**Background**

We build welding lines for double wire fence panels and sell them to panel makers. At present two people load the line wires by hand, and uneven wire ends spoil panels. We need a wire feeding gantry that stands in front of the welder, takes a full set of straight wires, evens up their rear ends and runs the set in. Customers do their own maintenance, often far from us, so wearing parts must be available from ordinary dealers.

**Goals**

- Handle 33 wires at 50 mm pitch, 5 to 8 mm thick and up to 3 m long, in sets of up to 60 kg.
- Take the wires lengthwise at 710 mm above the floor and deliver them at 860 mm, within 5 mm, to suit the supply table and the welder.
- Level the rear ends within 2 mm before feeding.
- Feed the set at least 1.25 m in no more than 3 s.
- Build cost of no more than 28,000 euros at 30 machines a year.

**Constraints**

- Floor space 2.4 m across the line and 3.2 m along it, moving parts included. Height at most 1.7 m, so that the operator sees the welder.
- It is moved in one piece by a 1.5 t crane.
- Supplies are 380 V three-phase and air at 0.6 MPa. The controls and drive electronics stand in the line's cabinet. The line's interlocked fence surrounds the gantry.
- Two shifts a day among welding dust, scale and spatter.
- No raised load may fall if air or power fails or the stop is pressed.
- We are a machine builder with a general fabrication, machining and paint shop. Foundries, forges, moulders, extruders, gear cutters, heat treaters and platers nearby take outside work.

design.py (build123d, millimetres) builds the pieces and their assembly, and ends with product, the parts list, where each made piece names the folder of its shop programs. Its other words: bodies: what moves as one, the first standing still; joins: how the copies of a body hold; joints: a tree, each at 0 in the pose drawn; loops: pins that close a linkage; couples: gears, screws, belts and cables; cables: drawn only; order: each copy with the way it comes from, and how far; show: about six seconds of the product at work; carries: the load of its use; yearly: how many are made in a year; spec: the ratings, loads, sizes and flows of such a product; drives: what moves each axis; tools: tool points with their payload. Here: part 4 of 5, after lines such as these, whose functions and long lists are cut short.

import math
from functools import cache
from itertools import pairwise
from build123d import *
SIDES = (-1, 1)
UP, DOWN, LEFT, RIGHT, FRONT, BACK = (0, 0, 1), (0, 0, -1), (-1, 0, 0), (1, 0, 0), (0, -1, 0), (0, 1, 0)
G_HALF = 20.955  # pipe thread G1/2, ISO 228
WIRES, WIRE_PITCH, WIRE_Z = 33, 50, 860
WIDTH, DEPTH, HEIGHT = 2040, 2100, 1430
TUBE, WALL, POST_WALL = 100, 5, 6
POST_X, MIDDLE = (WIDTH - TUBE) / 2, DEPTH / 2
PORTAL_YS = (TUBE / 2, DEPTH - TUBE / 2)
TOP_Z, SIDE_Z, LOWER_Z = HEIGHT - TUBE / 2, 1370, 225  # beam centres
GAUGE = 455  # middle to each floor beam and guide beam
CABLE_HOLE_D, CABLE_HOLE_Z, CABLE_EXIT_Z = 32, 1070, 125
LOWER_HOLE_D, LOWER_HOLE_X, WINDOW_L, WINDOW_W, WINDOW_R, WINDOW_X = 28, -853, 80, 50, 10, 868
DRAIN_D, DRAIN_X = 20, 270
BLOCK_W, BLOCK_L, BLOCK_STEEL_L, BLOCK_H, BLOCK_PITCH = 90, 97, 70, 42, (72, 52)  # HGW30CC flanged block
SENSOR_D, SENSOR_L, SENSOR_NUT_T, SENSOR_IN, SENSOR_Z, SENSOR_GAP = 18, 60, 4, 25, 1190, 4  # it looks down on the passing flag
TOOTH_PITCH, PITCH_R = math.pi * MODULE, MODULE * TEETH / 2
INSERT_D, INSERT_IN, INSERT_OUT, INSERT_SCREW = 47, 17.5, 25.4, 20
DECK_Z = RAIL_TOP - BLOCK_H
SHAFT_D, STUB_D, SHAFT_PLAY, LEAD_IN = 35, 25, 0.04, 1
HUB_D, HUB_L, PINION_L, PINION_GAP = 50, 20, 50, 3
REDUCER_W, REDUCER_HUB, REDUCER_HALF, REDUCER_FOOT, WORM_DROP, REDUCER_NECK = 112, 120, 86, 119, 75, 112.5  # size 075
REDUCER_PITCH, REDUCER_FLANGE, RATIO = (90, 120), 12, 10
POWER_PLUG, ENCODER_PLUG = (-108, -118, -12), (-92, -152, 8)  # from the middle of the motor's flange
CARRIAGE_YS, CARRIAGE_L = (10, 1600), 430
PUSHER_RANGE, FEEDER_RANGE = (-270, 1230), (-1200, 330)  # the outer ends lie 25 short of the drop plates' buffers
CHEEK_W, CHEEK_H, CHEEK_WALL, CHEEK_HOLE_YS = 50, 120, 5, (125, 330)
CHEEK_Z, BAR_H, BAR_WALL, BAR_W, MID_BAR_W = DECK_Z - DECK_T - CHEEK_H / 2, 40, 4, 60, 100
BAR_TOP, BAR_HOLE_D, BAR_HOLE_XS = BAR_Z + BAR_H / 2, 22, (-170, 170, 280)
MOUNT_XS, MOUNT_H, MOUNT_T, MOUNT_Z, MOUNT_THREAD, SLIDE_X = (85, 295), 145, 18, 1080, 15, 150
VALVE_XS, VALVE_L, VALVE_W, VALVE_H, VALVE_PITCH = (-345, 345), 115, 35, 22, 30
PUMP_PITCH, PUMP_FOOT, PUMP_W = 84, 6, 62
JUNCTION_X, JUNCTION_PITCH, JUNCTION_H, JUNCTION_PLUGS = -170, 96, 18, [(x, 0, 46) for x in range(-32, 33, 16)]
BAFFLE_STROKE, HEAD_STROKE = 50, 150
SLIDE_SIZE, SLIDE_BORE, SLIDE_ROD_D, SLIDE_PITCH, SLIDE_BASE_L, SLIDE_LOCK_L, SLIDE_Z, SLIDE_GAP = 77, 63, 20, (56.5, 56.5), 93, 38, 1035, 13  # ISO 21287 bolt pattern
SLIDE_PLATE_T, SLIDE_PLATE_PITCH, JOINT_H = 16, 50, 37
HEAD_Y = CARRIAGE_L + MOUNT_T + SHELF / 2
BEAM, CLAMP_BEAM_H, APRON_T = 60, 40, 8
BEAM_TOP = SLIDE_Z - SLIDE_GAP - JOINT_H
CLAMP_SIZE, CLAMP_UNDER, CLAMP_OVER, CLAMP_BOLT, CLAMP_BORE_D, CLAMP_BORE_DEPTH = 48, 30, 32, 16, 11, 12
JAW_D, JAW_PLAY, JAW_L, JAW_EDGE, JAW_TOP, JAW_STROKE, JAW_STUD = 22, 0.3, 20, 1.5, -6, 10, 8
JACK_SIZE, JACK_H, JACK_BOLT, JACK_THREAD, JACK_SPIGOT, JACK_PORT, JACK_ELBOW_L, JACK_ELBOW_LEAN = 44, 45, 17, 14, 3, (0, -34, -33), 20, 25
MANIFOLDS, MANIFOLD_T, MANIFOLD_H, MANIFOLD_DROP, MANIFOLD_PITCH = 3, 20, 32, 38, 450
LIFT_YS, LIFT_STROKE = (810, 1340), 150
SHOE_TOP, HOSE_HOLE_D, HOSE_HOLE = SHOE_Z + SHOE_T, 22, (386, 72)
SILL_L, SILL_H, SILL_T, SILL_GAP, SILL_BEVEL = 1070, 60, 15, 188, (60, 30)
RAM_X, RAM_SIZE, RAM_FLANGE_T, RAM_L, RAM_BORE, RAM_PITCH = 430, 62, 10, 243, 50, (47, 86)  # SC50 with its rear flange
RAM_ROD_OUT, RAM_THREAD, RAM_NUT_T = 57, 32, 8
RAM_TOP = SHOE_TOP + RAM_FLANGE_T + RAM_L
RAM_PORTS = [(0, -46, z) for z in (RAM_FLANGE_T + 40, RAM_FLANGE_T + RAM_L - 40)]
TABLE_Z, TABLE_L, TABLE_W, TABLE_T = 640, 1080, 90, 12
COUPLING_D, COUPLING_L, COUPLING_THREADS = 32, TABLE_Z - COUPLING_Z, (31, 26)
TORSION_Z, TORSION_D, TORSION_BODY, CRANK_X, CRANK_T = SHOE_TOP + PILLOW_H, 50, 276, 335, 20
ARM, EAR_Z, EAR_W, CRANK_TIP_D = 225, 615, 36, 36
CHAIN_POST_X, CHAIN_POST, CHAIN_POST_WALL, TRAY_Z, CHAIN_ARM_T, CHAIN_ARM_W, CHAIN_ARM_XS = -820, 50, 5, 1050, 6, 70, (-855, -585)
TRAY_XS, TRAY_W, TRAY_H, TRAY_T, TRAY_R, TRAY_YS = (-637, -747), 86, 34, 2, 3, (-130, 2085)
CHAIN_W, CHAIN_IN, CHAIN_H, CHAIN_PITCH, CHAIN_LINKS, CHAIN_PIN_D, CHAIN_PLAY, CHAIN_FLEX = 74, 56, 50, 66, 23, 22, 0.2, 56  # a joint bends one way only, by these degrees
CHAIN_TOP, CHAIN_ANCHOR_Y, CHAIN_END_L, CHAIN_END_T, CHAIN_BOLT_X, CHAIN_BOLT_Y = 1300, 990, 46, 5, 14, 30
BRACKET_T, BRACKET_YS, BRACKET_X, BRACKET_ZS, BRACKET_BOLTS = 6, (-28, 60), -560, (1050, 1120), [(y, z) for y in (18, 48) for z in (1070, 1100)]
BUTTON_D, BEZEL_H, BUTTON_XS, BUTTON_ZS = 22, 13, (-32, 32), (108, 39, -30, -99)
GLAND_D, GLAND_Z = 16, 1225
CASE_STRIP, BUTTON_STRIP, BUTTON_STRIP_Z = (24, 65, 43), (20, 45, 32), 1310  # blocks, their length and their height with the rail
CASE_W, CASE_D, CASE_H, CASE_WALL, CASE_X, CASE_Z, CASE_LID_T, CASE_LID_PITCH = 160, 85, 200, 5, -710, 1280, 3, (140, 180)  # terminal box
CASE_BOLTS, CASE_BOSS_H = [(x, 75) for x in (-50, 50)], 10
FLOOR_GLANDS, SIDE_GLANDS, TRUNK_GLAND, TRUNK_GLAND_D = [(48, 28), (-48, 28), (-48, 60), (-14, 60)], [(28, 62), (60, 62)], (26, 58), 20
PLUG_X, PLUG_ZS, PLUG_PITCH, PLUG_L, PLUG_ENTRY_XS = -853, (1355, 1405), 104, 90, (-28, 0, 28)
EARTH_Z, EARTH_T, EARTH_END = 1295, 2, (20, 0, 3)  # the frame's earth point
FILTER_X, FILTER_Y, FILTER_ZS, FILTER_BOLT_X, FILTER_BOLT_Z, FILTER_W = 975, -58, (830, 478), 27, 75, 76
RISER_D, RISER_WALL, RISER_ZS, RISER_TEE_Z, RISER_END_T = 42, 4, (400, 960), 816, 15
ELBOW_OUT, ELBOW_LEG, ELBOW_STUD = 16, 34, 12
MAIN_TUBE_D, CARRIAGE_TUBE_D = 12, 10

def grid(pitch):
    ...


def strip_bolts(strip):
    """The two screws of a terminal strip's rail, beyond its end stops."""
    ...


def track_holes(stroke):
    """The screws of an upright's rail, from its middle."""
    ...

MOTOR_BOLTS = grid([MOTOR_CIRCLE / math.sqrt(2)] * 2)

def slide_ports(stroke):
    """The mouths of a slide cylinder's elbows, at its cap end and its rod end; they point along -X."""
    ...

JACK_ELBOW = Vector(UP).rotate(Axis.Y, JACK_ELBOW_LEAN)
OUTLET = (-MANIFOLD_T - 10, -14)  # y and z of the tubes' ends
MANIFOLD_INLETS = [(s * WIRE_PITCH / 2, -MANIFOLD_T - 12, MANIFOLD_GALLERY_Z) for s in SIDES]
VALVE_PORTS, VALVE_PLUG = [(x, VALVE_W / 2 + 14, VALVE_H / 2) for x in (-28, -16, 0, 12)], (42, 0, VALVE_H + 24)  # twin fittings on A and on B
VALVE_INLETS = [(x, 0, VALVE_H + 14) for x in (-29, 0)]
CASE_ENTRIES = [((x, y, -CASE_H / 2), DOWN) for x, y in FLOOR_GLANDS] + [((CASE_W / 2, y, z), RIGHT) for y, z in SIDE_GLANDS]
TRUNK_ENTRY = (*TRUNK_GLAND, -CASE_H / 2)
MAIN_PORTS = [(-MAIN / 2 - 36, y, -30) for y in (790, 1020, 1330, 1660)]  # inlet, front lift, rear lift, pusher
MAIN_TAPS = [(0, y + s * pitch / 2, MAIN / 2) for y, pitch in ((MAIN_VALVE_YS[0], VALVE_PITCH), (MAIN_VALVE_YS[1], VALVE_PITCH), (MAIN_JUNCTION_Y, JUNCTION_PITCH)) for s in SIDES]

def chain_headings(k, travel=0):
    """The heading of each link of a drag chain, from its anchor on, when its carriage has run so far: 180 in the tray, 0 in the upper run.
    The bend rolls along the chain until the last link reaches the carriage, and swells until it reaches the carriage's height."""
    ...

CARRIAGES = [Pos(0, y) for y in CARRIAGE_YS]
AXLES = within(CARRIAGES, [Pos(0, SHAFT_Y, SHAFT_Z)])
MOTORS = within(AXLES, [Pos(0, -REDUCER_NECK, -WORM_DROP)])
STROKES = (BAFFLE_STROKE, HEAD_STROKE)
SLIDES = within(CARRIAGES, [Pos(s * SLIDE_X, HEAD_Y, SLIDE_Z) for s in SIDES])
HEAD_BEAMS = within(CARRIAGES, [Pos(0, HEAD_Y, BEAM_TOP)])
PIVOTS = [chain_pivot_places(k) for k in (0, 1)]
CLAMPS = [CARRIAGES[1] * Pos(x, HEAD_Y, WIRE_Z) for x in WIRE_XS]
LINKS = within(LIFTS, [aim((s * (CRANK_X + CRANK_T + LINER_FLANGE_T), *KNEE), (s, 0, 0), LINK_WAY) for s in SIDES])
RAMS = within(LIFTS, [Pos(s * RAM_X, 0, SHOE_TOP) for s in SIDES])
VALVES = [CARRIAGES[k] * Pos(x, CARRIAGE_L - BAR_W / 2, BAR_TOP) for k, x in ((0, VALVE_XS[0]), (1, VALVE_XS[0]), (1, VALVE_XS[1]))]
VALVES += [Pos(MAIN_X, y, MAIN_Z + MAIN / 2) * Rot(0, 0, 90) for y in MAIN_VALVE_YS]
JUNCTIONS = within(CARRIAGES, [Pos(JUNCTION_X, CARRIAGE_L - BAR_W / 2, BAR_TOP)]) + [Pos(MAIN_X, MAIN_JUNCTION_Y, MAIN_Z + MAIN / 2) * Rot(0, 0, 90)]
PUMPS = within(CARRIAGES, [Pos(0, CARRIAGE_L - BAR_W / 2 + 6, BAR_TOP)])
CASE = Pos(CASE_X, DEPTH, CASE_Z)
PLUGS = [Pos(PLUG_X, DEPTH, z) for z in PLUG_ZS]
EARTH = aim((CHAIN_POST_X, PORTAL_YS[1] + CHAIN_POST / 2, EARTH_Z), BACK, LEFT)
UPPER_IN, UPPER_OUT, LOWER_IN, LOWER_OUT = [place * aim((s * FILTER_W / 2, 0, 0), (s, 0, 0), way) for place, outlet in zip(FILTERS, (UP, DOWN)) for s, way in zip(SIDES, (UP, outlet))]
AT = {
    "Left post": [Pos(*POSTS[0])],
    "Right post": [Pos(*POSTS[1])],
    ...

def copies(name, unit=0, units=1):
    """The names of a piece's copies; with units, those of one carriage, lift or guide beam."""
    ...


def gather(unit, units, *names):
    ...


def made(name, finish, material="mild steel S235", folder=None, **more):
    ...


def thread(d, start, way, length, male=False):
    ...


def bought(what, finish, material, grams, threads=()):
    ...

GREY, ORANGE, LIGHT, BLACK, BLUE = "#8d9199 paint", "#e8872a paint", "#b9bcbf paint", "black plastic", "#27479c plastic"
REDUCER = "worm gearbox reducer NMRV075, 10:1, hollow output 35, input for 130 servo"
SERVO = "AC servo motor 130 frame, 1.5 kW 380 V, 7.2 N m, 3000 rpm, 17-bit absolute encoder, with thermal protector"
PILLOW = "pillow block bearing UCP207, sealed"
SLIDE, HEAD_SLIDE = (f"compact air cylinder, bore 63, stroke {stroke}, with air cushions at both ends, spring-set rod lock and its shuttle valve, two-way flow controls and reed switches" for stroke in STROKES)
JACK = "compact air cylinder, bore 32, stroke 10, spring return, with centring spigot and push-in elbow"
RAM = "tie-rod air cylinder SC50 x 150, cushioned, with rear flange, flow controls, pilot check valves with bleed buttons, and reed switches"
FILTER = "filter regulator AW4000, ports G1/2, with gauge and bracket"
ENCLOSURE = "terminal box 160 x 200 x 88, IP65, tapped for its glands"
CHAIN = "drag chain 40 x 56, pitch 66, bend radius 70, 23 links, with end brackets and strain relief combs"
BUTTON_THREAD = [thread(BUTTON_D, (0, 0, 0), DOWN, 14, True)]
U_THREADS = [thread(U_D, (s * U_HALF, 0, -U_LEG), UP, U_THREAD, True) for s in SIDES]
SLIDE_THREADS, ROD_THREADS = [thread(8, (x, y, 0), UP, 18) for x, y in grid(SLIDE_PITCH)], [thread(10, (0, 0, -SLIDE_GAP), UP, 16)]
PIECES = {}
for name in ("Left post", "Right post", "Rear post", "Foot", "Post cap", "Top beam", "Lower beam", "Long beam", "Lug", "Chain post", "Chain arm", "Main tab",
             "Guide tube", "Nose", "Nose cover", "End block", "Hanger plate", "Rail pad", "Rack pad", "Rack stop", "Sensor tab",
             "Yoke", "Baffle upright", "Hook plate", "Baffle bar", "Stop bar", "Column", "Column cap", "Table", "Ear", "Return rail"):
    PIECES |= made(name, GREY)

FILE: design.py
for name in ("Cheek", "Cheek cap", "Deck", "Front bar", "Mid bar", "Rear bar", "Pedestal", "Bearing seat", "Reducer pad", "Slide mount", "Buffer post", "Baffle comb",
             "Clamp beam", "Head upright", "Apron", "Beam cap", "Shoe", "Sill", "Lift comb", "Guard rail", "Guard upright", "Guard stile"):
    PIECES |= made(name, ORANGE)
for name in ("Flag", "Short bracket", "Long bracket", "Comb spacer", "Link"):
    PIECES |= made(name, "zinc steel")
for name in ("Box body", "Box end", "Box lid", "Lid tab"):
    PIECES |= made(name, "#cfcbc4 paint", "steel DC01")
for name in ("Riser end", "Riser boss"):
    PIECES |= made(name, "black paint", threads=[thread(16, (0, 0, 0), UP, RISER_END_T)])
PIECES |= made("Riser", "black paint") | made("Riser strap", "black paint")
PIECES |= made("Drop plate", GREY, "structural steel S355") | made("Crank", "zinc steel", "structural steel S355")
PIECES |= made("Tray", LIGHT) | made("Return upright", GREY, folder="guard_upright") | made("Sign", "aluminium", "aluminium 5052-H32")
PIECES |= made("U-bolt", GREY, threads=U_THREADS) | made("Lift U-bolt", GREY, folder="u_bolt", threads=U_THREADS)
PIECES |= made("Rack", "steel", "steel C45") | made("Cross shaft", "steel", "steel C45")
PIECES |= made("Collar", "zinc steel", "steel C45") | made("Torsion shaft", "blackened steel", "steel C45")
PIECES |= made("Coupling", "zinc steel", "steel C45", threads=[thread(16, (0, 0, 0), UP, COUPLING_THREADS[0]), thread(10, (0, 0, COUPLING_L), DOWN, COUPLING_THREADS[1])])
PIECES |= made("Clamp block", "blackened steel", "steel C45") | made("Jaw", "blackened steel", "steel C45")
PIECES |= made("Clamp spacer", "aluminium", "aluminium 6061-T6") | made("Shelf", "aluminium", "aluminium 6061-T6")
PIECES |= made("Switch tab", ORANGE, folder="sensor_tab") | made("Shim", "stainless steel", "stainless steel 304")

PIECES |= made("Guide rod", "chrome", "hardened shaft steel")
# Screws and studs on moving parts, racks and rails go in with medium threadlocker.
STANDARD = {
    "Sign screw": "ISO7380 M3x6", "Rail screw": "ISO4762 M8x25", "Rack screw": "ISO4762 M8x30", "Drop screw": "ISO4762 M8x25",
    "Block screw": "ISO4762 M10x30", "Flag screw": "ISO4762 M5x12", "Bracket screw": "ISO4762 M5x12", "Chain screw": "ISO4762 M6x20",
    "Anchor screw": "ISO4762 M6x16", "Reducer screw": "ISO4762 M10x50", "Servo screw": "ISO4762 M8x25", "Pinion screw": "ISO4026 M8x12",
    "Collar screw": "ISO4026 M8x10", "Insert screw": "ISO4026 M6x6", "Crank screw": "ISO4026 M8x12", "Slide screw": "ISO4762 M8x20",
    "Beam screw": "ISO4762 M6x25", "Valve screw": "ISO4762 M4x30", "Junction screw": "ISO4762 M4x25", "Pump screw": "ISO4762 M4x10",
    "Baffle screw": "ISO4762 M6x45", "Clamp screw": "ISO4762 M6x110", "Manifold screw": "ISO4762 M5x25", "Bush screw": "ISO4762 M5x20",
    "Ram screw": "ISO4762 M8x20", "Table screw": "ISO4762 M10x30", "Comb screw": "ISO4762 M8x16", "Magnet screw": "ISO4762 M5x12",
    "Return screw": "ISO4762 M6x30", "Guard screw": "ISO4762 M6x50", "Box screw": "ISO4762 M5x10", "Lid screw": "ISO7380 M4x8",
    "Strip screw": "ISO4762 M4x8", "Jack screw": "ISO4762 M5x55", "Earth screw": "ISO4762 M5x8", "Case screw": "ISO4762 M5x12",
    "Case lid screw": "ISO7380 M4x12", "Connector screw": "ISO4762 M5x10", "Filter screw": "ISO4762 M6x10", "Riser screw": "ISO4762 M6x12",
    "Main screw": "ISO4762 M6x50", "Strap washer": "ISO7089 M12", "Pillow washer": "ISO7089 M14", "Strap nut": "ISO7040 M12",
    "Pillow bolt": "ISO4017 M14x35", "Reducer nut": "ISO7040 M10", "Chain nut": "ISO7040 M6", "Anchor nut": "ISO7040 M6",
    "Cylinder screw": "ISO4762 M8x25", "Jaw stud": "ROD M6x16", "Lid nut": "CLINCH M4", "Rod nut": "ISO4035 M16x1.5",
    "Guard nut": "ISO7040 M6", "Gland nut": "ISO4035 M16x1.5", "Runner screw": "ISO4762 M5x20", "Track screw": "ISO4762 M5x20",
    "Rack jack": "ISO4026 M10x60", "Rack jack nut": "ISO4035 M10", "Lock screw": "ISO4017 M8x80",
}
PIECES |= {name: {"bought": code} for name, code in STANDARD.items()}
PIECES |= {
    "Rail": bought("profile rail HGR30 x 2730, linear guide", "steel", "bearing steel 100Cr6", 12200),
    "Guide block": bought("linear guide ball block HGW30CC with wipers", "steel", "bearing steel 100Cr6", 1090, [thread(10, (x, y, -BLOCK_H), UP, 16) for x, y in grid(BLOCK_PITCH)]),
    "Buffer": bought("polyurethane buffer 63 x 50 with M12 stud", "black rubber", "TPU", 170, [thread(12, (0, 0, 0), DOWN, 12, True)]),
    "Sensor": bought("inductive proximity sensor M18 x 1, 24 V PNP, 8 mm", "chrome", "brass C360", 70, [thread(SENSOR_D, (0, 0, 0), DOWN, SENSOR_L, True)]),
    "Sensor nut": bought("sensor lock nut M18 x 1", "chrome", "brass C360", 7, [thread(SENSOR_D, (0, 0, 0), UP, SENSOR_NUT_T)]),
    "Gap switch": bought("photoelectric proximity switch M18 x 1 with background suppression, set to 115 mm, 24 V PNP", "chrome", "brass C360", 70, [thread(SENSOR_D, (0, 0, 0), DOWN, SENSOR_L, True)]),
    "Chain anchor": bought(CHAIN, BLACK, "PA6-GF30", 45),
    "Chain end": bought(CHAIN, BLACK, "PA6-GF30", 45),
    "Outer link": bought(CHAIN, BLACK, "PA6-GF30", 90),
    "Inner link": bought(CHAIN, BLACK, "PA6-GF30", 100),
    "Reducer": bought(REDUCER, "aluminium", "aluminium A380", 6000, [thread(8, (x, -REDUCER_NECK, z - WORM_DROP), BACK, 14) for x, z in MOTOR_BOLTS]),
    "Worm wheel": bought(REDUCER, "bronze", "phosphor bronze", 2200),
    "Worm": bought(REDUCER, "steel", "case-hardening steel 16MnCr5", 800),
    "Servo": bought(SERVO, "black paint", "aluminium A380", 6200),
    "Servo rotor": bought(SERVO, "steel", "steel C45", 2300),
    "Main key": bought("parallel key DIN 6885 A 10x8x80", "steel", "steel C45", 48),
    "Pinion key": bought("parallel key DIN 6885 A 8x7x36", "steel", "steel C45", 15),
    "Pinion": bought("spur gear module 3, 20 teeth, 30 wide, induction hardened, hub 50 x 20, bored 25 with keyway 8 in line with a tooth and M8 set screw hole", "blackened steel", "steel C45", 740,
                     [thread(8, (-STUB_D / 2, 0, HUB_L / 2), LEFT, (HUB_D - STUB_D) / 2)]),
    "Pillow block": bought(PILLOW, "#2c3a34 paint", "cast iron", 1100),
    "Bearing insert": bought(PILLOW, "steel", "bearing steel 100Cr6", 480, [thread(6, (INSERT_SCREW, 0, SHAFT_D / 2), UP, 6)]),
    "Slide body": bought(SLIDE, "aluminium", "aluminium 6063-T6", 1450, SLIDE_THREADS),
    "Slide rod": bought(SLIDE, "chrome", "steel C45", 430, ROD_THREADS),
    "Head cylinder": bought(HEAD_SLIDE, "aluminium", "aluminium 6063-T6", 2050, SLIDE_THREADS),
    "Head rod": bought(HEAD_SLIDE, "chrome", "steel C45", 680, ROD_THREADS),
    "Slide plate": bought("floating joint for bore 63 with flange and M10 stud", "zinc steel", "steel C45", 480, [thread(10, (0, 0, JOINT_H), UP, 12, True)]),
    "Runner": bought("linear guide ball block HGW20CC with wipers, greased", "steel", "bearing steel 100Cr6", 400),
    "Baffle track": bought("profile rail HGR20 x 220, linear guide", "steel", "bearing steel 100Cr6", 490),
    "Head track": bought("profile rail HGR20 x 320, linear guide", "steel", "bearing steel 100Cr6", 710),
    "Valve": bought("solenoid valve 5/3 exhaust centre, G1/4, 24 V 3 W, one M12 plug for both coils, with silencers and push-in fittings", "aluminium", "aluminium A380", 230),
    "Junction": bought("sensor junction box, 4 ports M12, 24 V 4 A, IP67, with its plugs", BLACK, "PBT-GF30", 120),
    "Oil pump": bought("one-touch lubrication hand pump with metering distributor", "aluminium", "aluminium A380", 450),
    "Jack body": bought(JACK, "aluminium", "aluminium 6063-T6", 165),
    "Jack rod": bought(JACK, "steel", "steel C45", 45, [thread(6, (0, 0, 0), DOWN, JAW_STUD + 4)]),
    "Manifold": bought("air manifold, 11 outlets at 50, with push-in elbows for 6 mm tube", "black paint", "aluminium 6063-T6", 900),
    "Ram body": bought(RAM, "aluminium", "aluminium 6063-T6", 1600),
    "Ram rod": bought(RAM, "chrome", "steel C45", 750, [thread(16, (0, 0, RAM_FLANGE_T + RAM_L + RAM_ROD_OUT), DOWN, RAM_THREAD, True)]),
    "Ball bush": bought("flanged linear ball bearing LMK25LUU", "steel", "bearing steel 100Cr6", 540),
    "Liner": bought("flanged sintered bronze bush 12 x 18 x 12, flange 24 x 3, oil filled", "bronze", "phosphor bronze", 15),
    "Magnet bar": bought("magnetic holding bar 546 x 16 x 6, 11 poles, in stainless channel", "stainless steel", "stainless steel 304", 380),
    "Knee pin": bought("shoulder screw ISO 7379 12 x 16, M10", "zinc steel", "alloy steel 42CrMo4", 40, [thread(10, (0, 0, 0), DOWN, 16, True)]),
    "Ear pin": bought("shoulder screw ISO 7379 12 x 16, M10", "zinc steel", "alloy steel 42CrMo4", 40, [thread(10, (0, 0, 0), DOWN, 16, True)]),
    "Left mesh": bought("crimped wire mesh, 4 mm wire, 116 pitch, cut to 990 x 265", ORANGE, "mild steel S235", 460),
    "Right mesh": bought("crimped wire mesh, 4 mm wire, 116 pitch, cut to 990 x 265", ORANGE, "mild steel S235", 460),
    "Stop button": bought("emergency stop button 22 mm, latching, two channels", "#c8323a plastic", "PC", 30, BUTTON_THREAD),
    "Lamp": bought("illuminated push button 22 mm, green, 24 V", "#1f9478 plastic", "PC", 25, BUTTON_THREAD),
    "Push button": bought("push button 22 mm, green", "#2fa36b plastic", "PC", 22, BUTTON_THREAD),
    "Selector": bought("key selector switch 22 mm, hand or automatic", BLACK, "PC", 25, BUTTON_THREAD),
    "Contact block": bought("switch contact block with fixing collar for 22 mm heads, 24 V 3 A", BLACK, "PA6-GF30 V0", 40, [thread(BUTTON_D, (0, 0, 0), DOWN, 14)]),
    "Gland": bought("cable gland M16 x 1.5 for 4 to 10 mm", BLACK, "PA6", 8, [thread(GLAND_D, (0, 0, 0), DOWN, 10, True)]),
    "Trunk gland": bought("cable gland M20 x 1.5 for 7 to 14 mm", BLACK, "PA6", 13, [thread(TRUNK_GLAND_D, (0, 0, 0), DOWN, 10, True)]),
    "Button strip": bought("terminal strip on DIN rail TS35, 20 push-in blocks 3.5 x 45, 1.5 mm2, for 24 V", "grey plastic", "PA6-GF30 V0", 100),
    "Terminal strip": bought("terminal strip on DIN rail TS35, 24 two-level push-in blocks 3.5 x 65 with earth, 1.5 mm2, for 24 V", "grey plastic", "PA6-GF30 V0", 220),
    "Terminal box": bought(ENCLOSURE, "#cfcbc4 paint", "aluminium A380", 1250, [*[thread(4, (x, CASE_D, z), FRONT, 12) for x, z in grid(CASE_LID_PITCH)],
                                                                                *[thread(4, (x, CASE_BOSS_H, 0), FRONT, CASE_BOSS_H - 1) for x in strip_bolts(CASE_STRIP)],
                                                                                *[thread(GLAND_D, at, -Vector(way), CASE_WALL) for at, way in CASE_ENTRIES],
                                                                                thread(TRUNK_GLAND_D, TRUNK_ENTRY, UP, CASE_WALL)]),
    "Terminal lid": bought("lid of the terminal box, with gasket", "#cfcbc4 paint", "aluminium A380", 260),
    "Line connector": bought("heavy-duty keyed modular connector 16 B with EMC glands and parking base; inserts for 6 poles 400 V 16 A and earth, or for 50 signal poles and two screened modules",
                             "grey paint", "aluminium A380", 480),
    "Earth lug": bought("ring terminal M5 for 6 mm2 earth wire, with serrated washer that bites through paint", "chrome", "copper", 3),
    "Filter": bought(FILTER, "#b9ab8a paint", "aluminium A380", 800, [thread(G_HALF, (s * FILTER_W / 2, 0, 0), (-s, 0, 0), 16) for s in SIDES]),
    "Filter knob": bought(FILTER, BLACK, "acetal (POM)", 220),
    "Gauge": bought(FILTER, "black paint", "steel DC01", 80),
    "Gauge dial": bought(FILTER, "white plastic", "PC", 5),
    "Inlet elbow": bought("air inlet elbow with G1/2 coupling, stud M16 x 1.5 with sealing ring", "zinc steel", "ductile iron", 450, [thread(16, (0, 0, 0), DOWN, ELBOW_STUD, True)]),
    "Push elbow": bought("push-in elbow for 12 mm tube, stud M16 x 1.5 with sealing ring", "chrome", "brass CW617N", 50, [thread(16, (0, 0, 0), DOWN, ELBOW_STUD, True)]),
    "Filter elbow": bought("push-in elbow for 12 mm tube, stud G1/2 with sealing ring", "chrome", "brass CW617N", 60, [thread(G_HALF, (0, 0, 0), DOWN, ELBOW_STUD, True)]),
    "Feeder elbow": bought("push-in elbow for 10 mm tube, stud G1/2 with sealing ring", "chrome", "brass CW617N", 60, [thread(G_HALF, (0, 0, 0), DOWN, ELBOW_STUD, True)]),
    "Grommet": bought("open cable grommet for a 32 mm hole in a 5 mm wall", "black rubber", "rubber NBR", 3),
    "Post grommet": bought("open cable grommet for a 32 mm hole in a 6 mm wall", "black rubber", "rubber NBR", 3),
    "Hose grommet": bought("open cable grommet for a 20 mm hole in a 5 mm wall", "black rubber", "rubber NBR", 2),
    "Nose grommet": bought("open cable grommet for a 22 mm hole in a 4 mm wall", "black rubber", "rubber NBR", 2),
    "Air main": bought("air distribution bar 40 x 40 x 920 with push-in fittings", "black paint", "aluminium 6063-T6", 3300, [thread(4, at, DOWN, 10) for at in MAIN_TAPS]),
}
PIECES |= {"Carriage buffer": PIECES["Buffer"], "Switch nut": PIECES["Sensor nut"], "Case gland": PIECES["Gland"]}

UNITS = (("pusher", "baffle"), ("feeder", "head"))
LIFT_NAMES = ("front lift", "rear lift")
JAWS = [f"jaw {n + 1}" for n in range(WIRES)]
CARRIAGE_WELDMENT = ("Cheek", "Cheek cap", "Deck", "Front bar", "Mid bar", "Rear bar", "Pedestal", "Bearing seat", "Reducer pad", "Slide mount")
BRACKETS, CYLINDERS, RODS = ("Short bracket-1", "Long bracket-1"), ("Slide body", "Head cylinder"), ("Slide rod", "Head rod")
TRACK_SCREWS = (copies("Track screw")[:2 * len(track_holes(BAFFLE_STROKE))], copies("Track screw")[2 * len(track_holes(BAFFLE_STROKE)):])
CHAIN_BODIES = [[f"{carriage} chain {n + 1}" for n in range(CHAIN_LINKS)] for carriage, _ in UNITS]
CARRIAGE_VALVES = ([0], [1, 2])


def valves(name, numbers):
    return [copy for n in numbers for copy in copies(name, n, len(VALVES))]


BODIES = {"frame": []}
for k, (carriage, head) in enumerate(UNITS):
    BODIES[carriage] = [*gather(k, 2, *CARRIAGE_WELDMENT, "Guide block", "Block screw", "Flag", "Flag screw", "Bracket screw", "Chain end", "Chain screw", "Chain nut", "Reducer", "Reducer screw",
                                "Reducer nut", "Servo", "Servo screw", "Shelf", "Slide screw", "Cylinder screw", "Runner", "Runner screw", "Oil pump", "Pump screw", "Grommet"),
                        *copies(CYLINDERS[k]), *gather(k, 4, "Pillow block", "Pillow washer", "Pillow bolt"),
                        *gather(k, 3, "Junction", "Junction screw"), BRACKETS[k], *valves("Valve", CARRIAGE_VALVES[k]), *valves("Valve screw", CARRIAGE_VALVES[k])]
    BODIES[f"{carriage} shaft"] = gather(k, 2, "Cross shaft", "Worm wheel", "Main key", "Pinion", "Pinion key", "Pinion screw", "Collar", "Collar screw") + gather(k, 4, "Bearing insert", "Insert screw")
    BODIES[f"{carriage} rotor"] = gather(k, 2, "Servo rotor", "Worm")
    BODIES[head] = gather(k, 2, "Slide plate", "Beam screw") + copies(RODS[k]) + TRACK_SCREWS[k]
    BODIES |= {link: [copies(("Outer link", "Inner link")[n % 2], k, 2)[n // 2]] for n, link in enumerate(CHAIN_BODIES[k])}
BODIES["pusher"] += gather(0, 1, "Buffer post", "Carriage buffer", "Switch tab", "Gap switch", "Switch nut")
BODIES["baffle"] += gather(0, 1, "Yoke", "Baffle upright", "Baffle track", "Hook plate", "Baffle bar", "Stop bar", "Comb spacer", "Baffle comb", "Baffle screw")
BODIES["head"] += gather(0, 1, "Clamp beam", "Head upright", "Head track", "Apron", "Beam cap", "Clamp spacer", "Clamp block", "Clamp screw", "Jack body", "Jack screw", "Manifold", "Manifold screw")
BODIES |= {jaw: gather(n, WIRES, "Jack rod", "Jaw stud", "Jaw") for n, jaw in enumerate(JAWS)}
for k, lift in enumerate(LIFT_NAMES):
    BODIES[lift] = gather(k, 2, "Table", "Ear", "Ear pin", "Table screw", "Guide rod", "Ram rod", "Rod nut", "Coupling", "Lift comb", "Comb screw", "Magnet bar", "Magnet screw")
    BODIES[f"{lift} cranks"] = gather(k, 2, "Torsion shaft", "Crank", "Crank screw", "Knee pin") + gather(2 + k, 4, "Bearing insert", "Insert screw")
    for n, side in enumerate(("left", "right")):
        BODIES[f"{lift} {side} link"] = gather(2 * k + n, 4, "Link", "Liner")


def each(firsts, seconds, how="weld"):
    """Joins that deal the first copies out evenly among the second ones."""
    return [[first, seconds[n * len(seconds) // len(firsts)], how] for n, first in enumerate(firsts)]


def across(firsts, seconds):
    return [[first, second, "weld"] for first in firsts for second in seconds]


# All welds are MAG fillets or butts; the mesh's wire ends are tacked.
ALL_POSTS = gather(0, 1, "Left post", "Right post", "Rear post")
JOINS = each(copies("Foot"), ALL_POSTS) + each(copies("Post cap"), ALL_POSTS) + each(copies("Lug"), copies("Top beam")) + across(copies("Long beam", 1, 2), copies("Lower beam"))
JOINS += each(copies("Chain post"), copies("Top beam")) + each(copies("Chain arm"), copies("Chain post")) + across(copies("Tray"), copies("Chain arm")) + each(copies("Main tab"), ["Long beam-4"])
for k in (0, 1):
    JOINS += across(gather(k, 2, "Top beam", "Lower beam"), ALL_POSTS[2 * k:2 * k + 2]) + across(copies("Long beam", k, 4), ALL_POSTS[k::2])
    JOINS += across(gather(k, 2, "Front bar", "Mid bar", "Rear bar"), copies("Cheek", k, 2)) + across(copies("Sill", k, 2), copies("Shoe", k, 2))
    JOINS += across(copies("Return rail", k, 2), copies("Return upright", k, 2))
for firsts, seconds in (("Nose", "Guide tube"), ("Nose cover", "Nose"), ("End block", "Nose"), ("Hanger plate", "Guide tube"), ("Rail pad", "Guide tube"), ("Rack pad", "Guide tube"),
                        ("Rack stop", "Rack pad"), ("Baffle upright", "Yoke"), ("Head upright", "Clamp beam"),
                        ("Cheek cap", "Cheek"), ("Deck", "Cheek"), ("Pedestal", "Mid bar"), ("Bearing seat", "Pedestal"), ("Reducer pad", "Mid bar"), ("Slide mount", "Rear bar"),
                        ("Hook plate", "Yoke"), ("Hook plate", "Baffle bar"), ("Stop bar", "Baffle bar"), ("Apron", "Clamp beam"), ("Beam cap", "Clamp beam"),
                        ("Column", "Shoe"), ("Column cap", "Column"), ("Ear", "Table"), ("Box end", "Box body"), ("Lid tab", "Box body"),
                        ("Riser end", "Riser"), ("Riser boss", "Riser"), ("Riser strap", "Riser")):
    JOINS += each(copies(firsts), copies(seconds))
JOINS += each(copies("Sensor tab"), ["End block-4", "End block-3"]) + across(copies("Guard rail"), gather(0, 1, "Guard upright", "Guard stile", "Left mesh", "Right mesh"))
JOINS += each(copies("Buffer post"), ["Cheek cap-2", "Cheek cap-4"]) + each(copies("Switch tab"), ["Buffer post-2"])
JOINS += each(copies("Liner"), copies("Link"), "press")
JOINS += each(copies("Lid nut")[:4], copies("Box end"), "press") + each(copies("Lid nut")[4:], copies("Lid tab"), "press")  # the nuts are clinched: the sheet flows into their shanks

AIR = 0.6  # MPa
SERVO_RATED, SERVO_PEAK, SERVO_RPM, EFFICIENCY = 7.2, 21, 3000, 0.8  # the rated torque holds to 2000 rpm, 1.5 kW from there on
THRUST = RATIO * EFFICIENCY * 1000 / PITCH_R  # N at the racks for each N m of the motor
TURN = 360 / (2 * math.pi * PITCH_R)  # degrees of the pinions for each mm


def air_force(bore, rod=0, count=1):
    return round(count * AIR * math.pi * (bore ** 2 - rod ** 2) / 4)


def slide(name, on, at, axis, span, **more):
    return {"name": name, "type": "slide", "on": on, "moves": name, "at": list(at), "axis": list(axis), "range": list(span), **more}


def hinge(name, on, at, axis, **more):
    return {"name": name, "type": "hinge", "on": on, "moves": name, "at": list(at), "axis": list(axis), **more}


def chain_bends(k, travel=0):
    """How far each link of a drag chain is turned against the one before it."""
    return [b - a for a, b in pairwise([180, *chain_headings(k, travel)])]


# The controller keeps the carriages' fronts 650 apart; at 640 the gap switch stops both, and at 580 the pusher's buffers meet the feeder.
# It lets a carriage pass a lift only with that lift down and baffle or head up.
JOINTS, COUPLES, LOOPS, DRIVES = [], [], [], []
for k, (carriage, head) in enumerate(UNITS):
    y, clear = CARRIAGE_YS[k], ({"feeder": FEEDER_RANGE[1]}, {"pusher": PUSHER_RANGE[0]})[k]
    JOINTS += [slide(carriage, "frame", (0, y + CARRIAGE_L / 2, DECK_Z), BACK, (PUSHER_RANGE, FEEDER_RANGE)[k], after=clear),
               hinge(f"{carriage} shaft", carriage, AXLES[k].position, RIGHT),
               hinge(f"{carriage} rotor", carriage, MOTORS[k].position, BACK),
               slide(head, carriage, HEAD_BEAMS[k].position, UP, (-STROKES[k], 0))]
    for link, before, pivot, bend in zip(CHAIN_BODIES[k], ["frame", *CHAIN_BODIES[k]], PIVOTS[k], chain_bends(k)):
        JOINTS += [hinge(link, before, pivot.position, RIGHT, range=[-CHAIN_FLEX - bend, -bend], limp=True)]
    LOOPS += [{"between": [CHAIN_BODIES[k][-1], carriage], "at": list(PIVOTS[k][-1].position), "axis": list(RIGHT)}]
    COUPLES += [{"follows": f"{carriage} shaft", "drive": carriage, "ratio": TURN, "between": [f"Pinion-{2 * k + 1}", "Rack-1"]},
                {"follows": f"{carriage} rotor", "drive": f"{carriage} shaft", "ratio": RATIO, "between": [f"Worm-{k + 1}", f"Worm wheel-{k + 1}"], "unit": True}]
    DRIVES += [{"joint": carriage, "by": gather(k, 2, "Servo", "Servo rotor"), "rated": round(SERVO_RATED * THRUST), "peak": round(SERVO_PEAK * THRUST), "speed": round(SERVO_RPM * 6 / RATIO / TURN), "brake": False},
               {"joint": head, "by": gather(0, 2, CYLINDERS[k], RODS[k]), "rated": air_force(SLIDE_BORE, SLIDE_ROD_D, 2), "peak": air_force(SLIDE_BORE, 0, 2), "speed": 200, "brake": True}]
for n, jaw in enumerate(JAWS):
    JOINTS += [slide(jaw, "head", CLAMPS[n].position, UP, (0, JAW_STROKE))]
    DRIVES += [{"joint": jaw, "by": gather(n, WIRES, "Jack body", "Jack rod"), "rated": air_force(32) - 30, "peak": air_force(32) - 30, "speed": 70}]  # less the return spring
for k, (lift, y) in enumerate(zip(LIFT_NAMES, LIFT_YS)):
    JOINTS += [slide(lift, "frame", (0, y, TABLE_Z), UP, (0, LIFT_STROKE)), hinge(f"{lift} cranks", "frame", (0, y, TORSION_Z), RIGHT)]
    DRIVES += [{"joint": lift, "by": gather(2 * k, 4, "Ram body", "Ram rod"), "rated": air_force(RAM_BORE, 0, 2), "peak": air_force(RAM_BORE, 0, 2), "speed": 200}]
    for link, side in zip(LINKS[2 * k:], ("left", "right")):
        JOINTS += [hinge(f"{lift} {side} link", f"{lift} cranks", link.position, RIGHT)]
        LOOPS += [{"between": [f"{lift} {side} link", lift], "at": list((link * Pos(ARM, 0)).position), "axis": list(RIGHT)}]


def put(names, way=None, travel=0):
    return [{"put": names, "from": list(way), "travel": travel} if way else {"put": names}]


def along_z(names, travel, sign=1):
    """Steps that bring copies in along their own Z, as screws, nuts and hubs come: one step for each direction."""
    ways = {}
    for copy in names:
        name, _, number = copy.rpartition("-")
        ways.setdefault(tuple(round(sign * v, 4) + 0 for v in Plane(AT[name][int(number) - 1]).z_dir), []).append(copy)
    return [step for way, same in ways.items() for step in put(same, way, travel)]


def fit(name, travel, unit=0, units=1, sign=1):
    return along_z(copies(name, unit, units), travel, sign)


def aside(name, steps, *path):
    """A group that is built on the bench and then brought in; path leads from its place outward."""
    return [{"group": name, "steps": steps}, {"put": [f"@{name}"], "path": [list(move) for move in path]}]


def both_ways(names, way, travel):
    """Two copies from opposite sides, the first against way."""
    return put(names[:1], [-v for v in way], travel) + put(names[1:], way, travel)


def one_by_one(names, way, travel):
    return [step for name in names for step in put([name], way, travel)]


def bearings_on(n):
    """The n-th shaft takes its two pillow blocks over its ends."""
    return [step for side in (0, 1) for step in put(gather(2 * n + side, 8, "Pillow block", "Bearing insert"), (LEFT, RIGHT)[side], 150)] + fit("Insert screw", 30, n, 4)


def bearings_down(n):
    return fit("Pillow washer", 20, n, 4) + fit("Pillow bolt", 50, n, 4)


def frame_steps():
    steps = put(copies("Foot")) + put(ALL_POSTS, UP, 50) + put(copies("Post cap"), UP, 20) + both_ways(copies("Lower beam"), BACK, 120) + put(copies("Long beam"), UP, 130)
    steps += put(copies("Top beam"), UP, 120) + put(copies("Lug"), UP, 20) + put(copies("Chain post"), DOWN, 30) + put(copies("Chain arm"), DOWN, 30)
    return steps + put(copies("Tray"), FRONT, 2300) + put(copies("Main tab"), LEFT, 30)


def lift_steps(k):
    ours = lambda *names: gather(k, 2, *names)
    shaft = put(ours("Torsion shaft")) + bearings_on(2 + k) + fit("Crank", 40, k, 2) + fit("Crank screw", 30, k, 2)
    steps = put(ours("Sill")) + put(ours("Shoe"), DOWN, 20) + put(ours("Column"), UP, 80) + put(ours("Column cap"), UP, 20)
    steps += fit("Ball bush", 120, k, 2) + fit("Bush screw", 30, k, 2) + aside(f"torsion shaft {k + 1}", shaft, (0, 0, 400)) + bearings_down(2 + k)
    for n in (2 * k, 2 * k + 1):
        steps += put(gather(n, 4, "Ram body", "Ram rod"), UP, 350)
    steps += fit("Ram screw", 30, k, 2) + fit("Rod nut", 40, k, 2) + fit("Coupling", 40, k, 2) + put(ours("Guide rod"), UP, 320)
    steps += aside(f"table {k + 1}", put(ours("Table")) + put(ours("Ear"), DOWN, 20), (0, 0, 60)) + fit("Table screw", 40, k, 2)
    for n in (2 * k, 2 * k + 1):
        steps += aside(f"link {n + 1}", put(copies("Link", n, 4)) + fit("Liner", 20, n, 4, -1), (0, -300, 0))
    steps += fit("Knee pin", 33, k, 2) + fit("Ear pin", 33, k, 2) + put(ours("Lift comb"), UP, 20) + fit("Comb screw", 30, k, 2)
    steps += put(ours("Magnet bar"), FRONT, 50) + fit("Magnet screw", 40, k, 2)
    return aside(LIFT_NAMES[k], steps, (0, 0, 20), (0, -LIFT_YS[k] - 500, 0)) + put(ours("Lift U-bolt"), DOWN, 145) + fit("Strap washer", 50, 2 + k, 4) + fit("Strap nut", 50, 2 + k, 4)


def guide_steps(k):
    ours = lambda *names: gather(k, 2, *names)
    inward, ends = (RIGHT, LEFT)[k], (BACK, FRONT)[k]
    steps = put(ours("Guide tube")) + both_ways(ours("Nose"), ends, 20) + fit("Nose cover", 20, k, 2) + fit("End block", 20, k, 2) + put(ours("Hanger plate"), UP, 20)
    steps += one_by_one(ours("Rail pad"), DOWN, 20) + one_by_one(ours("Rack pad"), inward, 20) + put(ours("Rack stop"), inward, 20) + put(copies("Sensor tab"), RIGHT, 20) * k
    steps += put(ours("Rail"), DOWN, 20) + fit("Rail screw", 50, k, 2) + put(ours("Shim"), UP, 20)
    for number, way in zip(((1, 2, 6, 5), (4, 3, 7, 8))[k], (FRONT, FRONT, BACK, BACK)):  # the inner blocks first
        steps += put([f"Guide block-{number}"], way, 1000)
    return aside(f"guide beam {k + 1}", steps, (0, 0, -20), (0, -2600, 0)) + put(ours("U-bolt"), UP, 150)


def rack_steps():
    """The racks go on once the beams hang, as they would stand in the way of the strap nuts' key."""
    return both_ways(copies("Rack"), LEFT, 60) + fit("Rack screw", 50) + fit("Rack jack", 80) + fit("Rack jack nut", 20)


def carriage_steps(k):
    ours = lambda *names: gather(k, 2, *names)
    name, mine = UNITS[k][0], CARRIAGE_VALVES[k]
    drive = put(ours("Cross shaft")) + fit("Main key", 20, k, 2) + put(ours("Reducer", "Worm wheel", "Worm"), RIGHT, 480) + fit("Collar", 350, k, 2) + fit("Collar screw", 30, k, 2)
    drive += bearings_on(k) + fit("Pinion key", 20, k, 2) + fit("Pinion", 60, k, 2) + fit("Pinion screw", 30, k, 2) + put(ours("Servo", "Servo rotor"), FRONT, 70) + fit("Servo screw", 170, k, 2)
    steps = put(ours("Cheek")) + fit("Cheek cap", 20, k, 2) + put(ours("Front bar", "Mid bar", "Rear bar"), DOWN, 50) + put(ours("Deck"), UP, 20) + put(ours("Pedestal", "Reducer pad"), UP, 110)
    steps += put(ours("Bearing seat"), UP, 20) + put(ours("Slide mount"), BACK, 20) + fit("Grommet", 12, k, 2)
    if k == 0:
        steps += fit("Buffer post", 20) + put(["Switch tab-1"], DOWN, 20) + fit("Carriage buffer", 20) + fit("Gap switch", 75) + fit("Switch nut", 45)
    steps += aside(f"{name} drive", drive, (0, 0, 150)) + bearings_down(k)
    steps += put(ours("Reducer nut")[:2], LEFT, 30) + put(ours("Reducer nut")[2:], RIGHT, 30) + fit("Reducer screw", 60, k, 2)
    steps += put(ours("Shelf"), BACK, 20) + fit("Slide screw", 100, k, 2)
    for n in (0, 1):
        steps += put(gather(n, 2, CYLINDERS[k], RODS[k]), UP, 150)
    steps += fit("Cylinder screw", 40, k, 2) + put(valves("Valve", mine[:1]) + ours("Oil pump") + copies("Junction", k, 3), UP, 250) + put(["Valve-3"], BACK, 70) * k
    steps += along_z(valves("Valve screw", mine) + ours("Pump screw") + copies("Junction screw", k, 3), 40)
    return aside(name, steps, (0, 0, -30), (0, -CARRIAGE_YS[k] - 900, 0)) + fit("Block screw", 40, k, 2)


def track_steps(k):
    """A beam's two uprights with their rails, the runners on them, and its floating joints."""
    uprights, tracks = (copies(f"{('Baffle', 'Head')[k]} {name}") for name in ("upright", "track"))
    runners = sorted(copies("Runner", k, 2), key=lambda copy: AT["Runner"][int(copy.rpartition("-")[2]) - 1].position.Z)
    steps = put(uprights, UP, 20) + put(tracks, FRONT, 20) + along_z(TRACK_SCREWS[k], 30) + put(runners[:2], UP, 340) + put(runners[2:], UP, 250)
    return steps + fit("Slide plate", 20, k, 2) + fit("Beam screw", 40, k, 2)


def head_steps():
    baffle = put(["Yoke-1"]) + both_ways(copies("Hook plate"), RIGHT, 20) + put(["Baffle bar-1"], BACK, 80) + put(["Stop bar-1"], BACK, 40) + track_steps(0)
    baffle += put(copies("Comb spacer"), BACK, 40) + put(["Baffle comb-1"], BACK, 40) + fit("Baffle screw", 60)
    beam = put(["Clamp beam-1"]) + fit("Beam cap", 20) + fit("Apron", 20) + track_steps(1) + put(copies("Manifold"), FRONT, 20) + fit("Manifold screw", 40)
    steps = aside("baffle", baffle, (0, 0, -15), (0, 60, 0), (0, 0, -235), (0, -1100, 0)) + aside("clamp beam", beam, (0, 0, -15), (0, 600, 0)) + fit("Runner screw", 90)
    steps += put(copies("Clamp spacer"), DOWN, 60) + put(copies("Clamp block"), DOWN, 40) + fit("Clamp screw", 130)
    for n in range(WIRES):
        jack = put(gather(n, WIRES, "Jack body", "Jack rod")) + fit("Jaw stud", 20, n, WIRES) + fit("Jaw", 20, n, WIRES)
        steps += aside(f"jack {n + 1}", jack, (0, 0, -60))
    return steps + fit("Jack screw", 70)


def fitting_steps():
    steps = put(copies("Flag"), RIGHT, 60) + fit("Flag screw", 30) + fit("Drop plate", 20) + fit("Drop screw", 30) + fit("Buffer", 20)
    steps += fit("Sensor", 70, sign=-1) + fit("Sensor nut", 45) + fit("Nose grommet", 12)
    steps += [{"put": list(BRACKETS), "path": [[-36, 0, 0], [0, 170, 0], [0, 0, 450]]}, {"put": copies("Bracket screw"), "path": [[-40, 0, 0], [0, 0, -300]]}]
    for k, travel in enumerate((1400, 2100)):
        steps += put(gather(k, 2, "Chain anchor", "Outer link", "Inner link", "Chain end"), FRONT, travel)
    steps += fit("Anchor screw", 20) + fit("Anchor nut", 12) + fit("Chain screw", 22) + fit("Chain nut", 12)
    main = put(["Air main-1"]) + put([*valves("Valve", (3, 4)), "Junction-3"], UP, 20) + along_z(valves("Valve screw", (3, 4)) + copies("Junction screw", 2, 3), 40)
    steps += aside("air main", main, (-100, 0, 0), (0, 0, -60), (0, -1800, 0)) + fit("Main screw", 60)
    steps += fit("Earth lug", 20) + fit("Earth screw", 20) + put(["Terminal box-1"], BACK, 30) + fit("Case screw", 90) + fit("Case gland", 20) + fit("Trunk gland", 20)
    steps += put(copies("Line connector"), BACK, 20) + fit("Connector screw", 90)
    box = put(["Box body-1"]) + fit("Gland", 20) + fit("Gland nut", 110)
    for k, side in enumerate(SIDES):
        box += aside(f"box end {k + 1}", put(copies("Box end", k, 2)) + fit("Lid nut", 100, k, 3), (0, 0, side * 30))
        box += aside(f"lid tab {k + 1}", put(copies("Lid tab", k, 2)) + fit("Lid nut", 20, 4 + k, 6), (0, -30, 0))
    steps += aside("button box", box, (0, -50, 0)) + fit("Box screw", 110)
    steps += fit("Button strip", 110) + fit("Terminal strip", 110) + fit("Strip screw", 110) + put(["Terminal lid-1"], BACK, 20) + fit("Case lid screw", 20)
    steps += aside("panel", put(["Box lid-1"]) + put(gather(0, 1, "Stop button", "Lamp", "Push button", "Selector"), FRONT, 20) + fit("Contact block", 20, sign=-1), (0, -60, 0)) + fit("Lid screw", 20)
    steps += aside("riser", put(["Riser-1"]) + fit("Riser end", 20) + fit("Riser boss", 20) + fit("Riser strap", 20) + fit("Inlet elbow", 20) + fit("Push elbow", 20), (-60, 0, 0)) + fit("Riser screw", 60)
    for k in (0, 1):
        steps += put(gather(k, 2, "Filter", "Filter knob", "Gauge", "Gauge dial"), FRONT, 30)
    steps += [{"put": copies("Filter screw"), "path": [[0, -14, 0], [0, 0, 45], [0, -90, 0]]}]
    return steps + fit("Filter elbow", 20) + fit("Feeder elbow", 20) + fit("Post grommet", 12) + fit("Hose grommet", 12) + fit("Sign", 20) + fit("Sign screw", 20) + fit("Lock screw", 100)


def guard_steps():
    steps = []
    for k, side in enumerate(SIDES):
        frame = put(copies("Return upright", k, 2)) + both_ways(copies("Return rail", k, 2), UP, 30)
        steps += aside(f"return {k + 1}", frame, (side * 60, 0, 0))
    guard = put(copies("Guard upright")) + both_ways(copies("Guard rail"), UP, 30) + put(["Guard stile-1"], FRONT, 30) + put(["Left mesh-1", "Right mesh-1"], FRONT, 30)
    return steps + fit("Return screw", 40) + aside("guard", guard, (0, -40, 0)) + fit("Guard screw", 60) + fit("Guard nut", 20)


ORDER = frame_steps() + lift_steps(1) + lift_steps(0) + guide_steps(0) + guide_steps(1) + fit("Strap washer", 22, 0, 2) + fit("Strap nut", 19, 0, 2) + rack_steps()
ORDER += carriage_steps(1) + carriage_steps(0) + head_steps() + fitting_steps() + guard_steps()



RUBBER, AIR_TUBE, WHITE = "black rubber", BLUE, "white plastic"
POWER_CABLE_D = 9  # screened PUR servo cable 4 x 1.5 mm2 for drag chains, which bears a moving bend radius of 7.5 diameters
FLOOR_RUN_Z, TRAY_RUN_Z = LOWER_Z - TUBE / 2 - 25, TRAY_Z + TRAY_T + CHAIN_H / 2
POWER_LANE, ENCODER_LANE, SIGNAL_LANE, AIR_LANE = 19, -19, -7, 6  # across a drag chain; air and 24 V lie between the motor's and the encoder's cable
TIE_D, TIES, BUNDLE_Y, BUNDLE_Z = 38, [(-958, 1160), (-962, 770), (-957, 420), (-944, 116)], DEPTH - TUBE - 21, 1303  # x and z of the ties
LOOP_Y, LOOP = 1940, [(-900, 20), (-820, 45), (-755, 320), (-855, 740), (-880, 900), (-880, 1040)]  # x and z; it hangs clear of the clamp beam
COIL_X, COIL_Z, COIL_RADII, COIL_LEAD = CHAIN_POST_X + 35, 1074, (77, 51), 40


def on(body, *corners, place=Location()):
    return [(body, (place * Pos(*corner)).position) for corner in corners]


def lead(body, place, end, way, length):
    """The straight piece that leaves a plug or fitting, as two corners."""
    return on(body, end, Vector(end) + Vector(way) * length, place=place)


def cable(d, finish, way, radius=0):
    """Runs from corner to corner and rounds each, to four diameters if no radius is given. In a drag chain it lies along each link."""
    legs = [b[1] - a[1] for a, b in pairwise(way)]
    room = [leg.length * (0.98 if n in (0, len(legs) - 1) else 0.49) for n, leg in enumerate(legs)]
    through = [(*way[0], legs[0])]
    for n, (body, corner, *link) in enumerate(way[1:-1]):
        cut = max(1, min((radius or 4 * d) * math.tan(math.radians(legs[n].get_angle(legs[n + 1])) / 2), *room[n:n + 2]))
        if link:
            through += [(body, corner, link[0] * link[0].dot(legs[n]))]
        else:
            through += [(body, corner - legs[n].normalized() * cut, legs[n]), (body, corner + legs[n + 1].normalized() * cut, legs[n + 1])]
    through += [(*way[-1], legs[-1])]
    return {"d": d, "finish": finish, "through": [[body, list(at), list(along.normalized())] for body, at, along in through]}


def from_terminals(at, way, length):
    """From the terminal strip out through one of the terminal box's glands."""
    at, way, (count, reach, height) = Vector(at), Vector(way), CASE_STRIP
    start = (max(-40, min(at.X, 40 if way.Z else 10)), min(at.Y, height), math.copysign(reach / 2, at.Z))
    corner = at - way * 8 if way.Z else Vector(start[0], at.Y, at.Z)
    return on("frame", start, corner, at + way * length, place=CASE)


def through_chain(k, lane, hole):
    """From the rear end of a tray through its drag chain, round the guide beam and in at a hole of the left cheek."""
    carriage, x, y, top = UNITS[k][0], TRAY_XS[k] + lane, CHEEK_HOLE_YS[hole[0]] + hole[1], CHAIN_TOP - CHAIN_H / 2
    way = on("frame", (x, TRAY_YS[1], TRAY_RUN_Z), (x, CHAIN_ANCHOR_Y, TRAY_RUN_Z))
    way += [(link, (pivot * Pos(lane, CHAIN_PITCH / 2)).position, Plane(pivot).y_dir) for link, pivot in zip(CHAIN_BODIES[k], PIVOTS[k])]
    return way + on(carriage, (x, -16, top), (x, 60 - lane, top), (BRACKET_X - 50, 115, top), (BRACKET_X, y, top - 50), (BRACKET_X, y, CHEEK_Z), (55 - GAUGE + 18 * hole[0], y, CHEEK_Z), place=CARRIAGES[k])


def arch(body, start, end, z):
    """A lead between two plugs that point up."""
    a, b = start.position, end.position
    return on(body, a, (a.X, a.Y, z), (b.X, b.Y, z), b)


def under_frame(lane):
    """From the right front post along the underside of the front beam to the right floor beam."""
    return on("frame", (POST_X, TUBE / 2 + lane, CABLE_EXIT_Z), (840, TUBE / 2 + lane, CABLE_EXIT_Z - 12), (600, TUBE / 2 + lane, FLOOR_RUN_Z), (GAUGE + 35 - lane, 140, FLOOR_RUN_Z))


def to_rear_post(x, lane):
    """Under the right floor beam to the back, and behind the rear beam to the left post."""
    return on("frame", (x, DEPTH + lane, FLOOR_RUN_Z), (-760, DEPTH + lane, FLOOR_RUN_Z))


CABLES = []

# The bundle to the line's cabinet: each servo's power and encoder cable, screened and unbroken from the motor's plug on, the control cable and the earth wire.
# It is tied along the rear left post, and coiled on the chain post for shipping, with its two connectors parked; at work they are plugged into the cabinet.
def from_servo(k, lane, offset, plug):
    way = through_chain(k, lane, (0, offset)) + lead(UNITS[k][0], MOTORS[k], plug, LEFT, 80)[::-1]
    return way[::-1] + on("frame", (TRAY_XS[k] + lane, DEPTH + 125, TRAY_RUN_Z), (TRAY_XS[k] + lane - 30, DEPTH + 125, TRAY_RUN_Z + 110))


STRANDS = [(POWER_CABLE_D, RUBBER, from_servo(0, POWER_LANE, 7, POWER_PLUG), 0), (POWER_CABLE_D, RUBBER, from_servo(1, POWER_LANE, 7, POWER_PLUG), 0),
           (13, RUBBER, from_terminals(TRUNK_ENTRY, DOWN, 70) + on("frame", (CASE_X - 20, DEPTH + 150, 1110)), 1),
           (8, RUBBER, from_servo(0, ENCODER_LANE, -8, ENCODER_PLUG), 1), (8, RUBBER, from_servo(1, ENCODER_LANE, -8, ENCODER_PLUG), 1), (5, RUBBER, on("frame", EARTH_END, place=EARTH), 0)]

for n, (d, finish, way, plug) in enumerate(STRANDS):
    thin, row = divmod(n, 3)  # the thin ones lie in the grooves between the thick ones
    dx, dy, _ = Vector(7.4 + 6 * thin, 0).rotate(Axis.Z, 120 * row + 60 * thin)
    if n < len(STRANDS) - 1:
        way += on("frame", (dx - 790, DEPTH + 140 + dy, BUNDLE_Z + dy), (dx - 882, DEPTH + 110 + dx, BUNDLE_Z + dy))
    else:  # the earth wire joins them from the chain post
        way += on("frame", (dx - 882, way[0][1].Y, BUNDLE_Z + dy))
    way += on("frame", (dx - 882, BUNDLE_Y - 55, BUNDLE_Z + dy), (TIES[0][0] + dx, BUNDLE_Y + dy, 1215))
    way += on("frame", *[(tie_x + dx, BUNDLE_Y + dy, tie_z + s * 46) for tie_x, tie_z in TIES for s in (1, -1)][1:])
    way += on("frame", *[(loop_x + dx, LOOP_Y + dy, loop_z) for loop_x, loop_z in LOOP])
    (rx, ry), z = [(r + 9 * thin) / math.cos(math.pi / 8) for r in COIL_RADII], COIL_Z + COIL_LEAD * (row + thin / 2) / 3
    way += on("frame", *[(COIL_X - rx * math.cos(a * math.pi / 4), PORTAL_YS[1] + ry * math.sin(a * math.pi / 4), z + COIL_LEAD * a / 8) for a in (eighth - 0.5 for eighth in range(18))])
    entry = PLUG_ENTRY_XS[sum(other[3] == plug for other in STRANDS[:n])]
    way += on("frame", (dx - 815, DEPTH + 190 + dy, z + 2 * COIL_LEAD), (dx - 815, DEPTH + 190 + dy, 1270))
    CABLES += [cable(d, finish, way + lead("frame", PLUGS[plug], (entry, PLUG_L, 0), BACK, 90)[::-1], 120)]
for x, z in TIES:
    CABLES += [cable(3, WHITE, on("frame", *[(x + TIE_D / 2 * math.cos(n * math.pi / 4), BUNDLE_Y + TIE_D / 2 * math.sin(n * math.pi / 4), z + n / 3) for n in range(17)]))]

# Carriages
for k, (carriage, head) in enumerate(UNITS):
    junction, valve, top = JUNCTIONS[k], VALVES[k], SLIDE_BASE_L + STROKES[k]
    way = from_terminals(*CASE_ENTRIES[k], CASE_Z - CASE_H / 2 - TRAY_RUN_Z) + through_chain(k, SIGNAL_LANE, (1, 7)) + on(carriage, (-345, 356, 1120), (-265, 356, 1120), place=CARRIAGES[k])
    CABLES += [cable(7, RUBBER, way + on(carriage, (JUNCTION_PLUGS[0][0] - 32, -10, 100), place=junction) + lead(carriage, junction, JUNCTION_PLUGS[0], UP, 45)[::-1])]
    CABLES += [cable(4, RUBBER, arch(carriage, junction * Pos(*JUNCTION_PLUGS[1]), valve * Pos(*VALVE_PLUG), BAR_TOP + 72))]
    for side, (slide_at, plug) in enumerate(zip(SLIDES[2 * k:2 * k + 2], JUNCTION_PLUGS[2:])):
        CABLES += [cable(3, RUBBER, arch(carriage, junction * Pos(*plug), slide_at * Pos(-20, 2 - SLIDE_SIZE / 2, top - 10), SLIDE_Z + top + 35))]
        for n, port in enumerate(slide_ports(STROKES[k])):  # the right cylinder's tubes pass over the left one's
            x, y, z = VALVE_PORTS[2 * n + 1 - side][0] + VALVE_XS[0], HEAD_Y + port[1], SLIDE_Z + port[2] + 24 * side
            way = on(carriage, VALVE_PORTS[2 * n + 1 - side], place=valve) + on(carriage, (x, y - 40, BAR_TOP + VALVE_H / 2), (x + 85, y, z), place=CARRIAGES[k])
            way += on(carriage, (SLIDE_X - 160, y, z), place=CARRIAGES[k]) * side
            CABLES += [cable(8, AIR_TUBE, way + lead(carriage, slide_at, port, LEFT, 30 + 30 * side)[::-1])]
    for s in SIDES:  # oil to the guide blocks; the racks are greased by hand
        start = on(carriage, (s * PUMP_W / 2, 14, 24), (s * 58, 14, 24), (s * 58, 14, 118), place=PUMPS[k])
        for corners in ([(s * 400, 420, 1176), (s * (GAUGE - 29), 417, 1176)], [(s * 386, 420, 1176), (s * 386, 385, 1144), (s * 386, 60, 1144), (s * 386, 13, 1178), (s * (GAUGE - 29), 13, 1178)]):
            CABLES += [cable(4, WHITE, start + on(carriage, *corners, place=CARRIAGES[k]))]

way = lead("pusher", AT["Gap switch"][0], (0, 0, -SENSOR_L - 8), DOWN, 17) + on("pusher", (400, 440, 1040), (370, 400, 1125), (120, 400, 1205), (JUNCTION_X + 32, 400, 1205), place=CARRIAGES[0])
CABLES += [cable(4, RUBBER, way + on("pusher", JUNCTION_PLUGS[4], place=JUNCTIONS[0]))]
way = lead("feeder", JUNCTIONS[1], JUNCTION_PLUGS[4], UP, 94) + on("feeder", (-200, 0, 140), (-100, 0, 72), place=VALVES[2])
CABLES += [cable(4, RUBBER, way + lead("feeder", VALVES[2], VALVE_PLUG, UP, 26)[::-1])]

# Clamps: one valve's port A feeds the three manifolds, and a tube runs down between the funnels from each outlet to its cylinder. Unused fittings are plugged.
MANIFOLD_AT = AT["Manifold"]
CABLES += [cable(8, AIR_TUBE, lead("feeder", VALVES[1], VALVE_INLETS[1], UP, 96) + on("feeder", (-280, 436, 1190), (250, 436, 1190), place=CARRIAGES[1]) + lead("feeder", VALVES[2], VALVE_INLETS[0], UP, 96)[::-1])]
for n, (manifold, inlet) in enumerate(((MANIFOLD_AT[1], MANIFOLD_INLETS[1]), (MANIFOLD_AT[2], MANIFOLD_INLETS[0]))):
    x = VALVE_PORTS[n][0]
    way = lead("feeder", VALVES[2], VALVE_PORTS[n], BACK, 45) + on("feeder", (x + 12, 76, 62), (x + 12, -45, 62), (x + 12, -45, -70), (x + 12, -160, -70), place=VALVES[2])
    CABLES += [cable(8, AIR_TUBE, way + lead("head", manifold, inlet, FRONT, 230)[::-1], 60)]  # a level loop, which follows the head down
CABLES += [cable(8, AIR_TUBE, lead("head", MANIFOLD_AT[1], MANIFOLD_INLETS[0], FRONT, 35) + lead("head", MANIFOLD_AT[0], MANIFOLD_INLETS[1], FRONT, 35)[::-1])]
for clamp in CLAMPS:
    x, y, z = WIRE_PITCH / 2, OUTLET[0] - BEAM / 2 - APRON_T, BEAM_TOP - MANIFOLD_DROP + OUTLET[1] - WIRE_Z
    port = Vector(JACK_PORT) - (0, 0, CLAMP_UNDER)
    CABLES += [cable(6, AIR_TUBE, on("head", (0, y, z), (0, y, z - 16), (x, port.Y, 14), port + JACK_ELBOW * (x / JACK_ELBOW.X), port + JACK_ELBOW * JACK_ELBOW_L, place=clamp))]

# Comb lifts
MAIN_AT = AT["Air main"][0]
for k, y in enumerate(LIFT_YS):
    valve, port, junction = VALVES[3 + k], MAIN_PORTS[1 + k], JUNCTIONS[2]
    CABLES += [cable(10, AIR_TUBE, lead("frame", MAIN_AT, port, DOWN, 80) + on("frame", (-29, 135, -130), (-29, 135, 85), place=valve) + lead("frame", valve, VALVE_INLETS[0], UP, 49)[::-1], 60)]
    CABLES += [cable(4, RUBBER, arch("frame", junction * Pos(*JUNCTION_PLUGS[k]), valve * Pos(*VALVE_PLUG), LOWER_Z + 30 - 8 * k))]
    for side, (s, ram) in enumerate(zip(SIDES, RAMS[2 * k:])):
        for n, (port, way) in enumerate(zip(RAM_PORTS, (UP, DOWN))):
            hole = Vector(s * HOSE_HOLE[0], y - HOSE_HOLE[1] + 10 * n - 5, LOWER_Z + 10 * n - 10)
            start = lead("frame", valve, VALVE_PORTS[2 * n + side], BACK, 60 + 12 * n) + on("frame", (260 - 12 * n, hole.Y, hole.Z))
            if s < 0:  # across behind the front sill
                start += on("frame", *[(x, y - SILL_GAP / 2 + 5, SHOE_TOP + 10 + 9 * n) for x in (170, -170)], (-260, hole.Y, hole.Z))
            CABLES += [cable(8, AIR_TUBE, start + on("frame", hole, (hole.X, hole.Y, 405)) + lead("frame", ram, port, way, 70)[::-1])]
    reed = on("frame", (HOSE_HOLE[0], y + HOSE_HOLE[1], LOWER_Z + 10), (HOSE_HOLE[0], y + HOSE_HOLE[1], RAM_TOP - 60), (RAM_X - 27, y + 27, RAM_TOP - 45))
    CABLES += [cable(3, RUBBER, lead("frame", junction, JUNCTION_PLUGS[2 + k], UP, 30) + reed)]

# Air: riser, filters, and from them to the air main and the two carriages
TOP_ELBOW, TEE_ELBOW = AT["Push elbow"]


def from_elbow(elbow, length):
    return lead("frame", elbow, (ELBOW_LEG, 0, ELBOW_OUT), RIGHT, length)


CABLES += [cable(MAIN_TUBE_D, AIR_TUBE, from_elbow(TOP_ELBOW, 70) + from_elbow(UPPER_IN, 35)[::-1], 90), cable(MAIN_TUBE_D, AIR_TUBE, from_elbow(TEE_ELBOW, 70) + from_elbow(LOWER_IN, 80)[::-1], 150)]
way = from_elbow(LOWER_OUT, 125) + on("frame", (900, -20, 308), (WINDOW_X - 25, TUBE / 2, 318), (WINDOW_X - 25, TUBE / 2, LOWER_Z), (DRAIN_X, 35, LOWER_Z), (DRAIN_X, 180, LOWER_Z))
way += on("frame", (GAUGE - 90, 260, FLOOR_RUN_Z - 10), (GAUGE - 20, 330, FLOOR_RUN_Z), (GAUGE - 20, MAIN_PORTS[0][1], FLOOR_RUN_Z), (GAUGE - 20, MAIN_PORTS[0][1], 17))
CABLES += [cable(MAIN_TUBE_D, AIR_TUBE, way + lead("frame", MAIN_AT, MAIN_PORTS[0], DOWN, 91)[::-1], 55)]
SUPPLIES = [lead("frame", MAIN_AT, MAIN_PORTS[3], DOWN, 50) + on("frame", (GAUGE, 1800, FLOOR_RUN_Z)),
            from_elbow(UPPER_OUT, 90) + on("frame", (POST_X, -35, CABLE_HOLE_Z), (POST_X, TUBE / 2 + 6, CABLE_HOLE_Z)) + under_frame(6)]
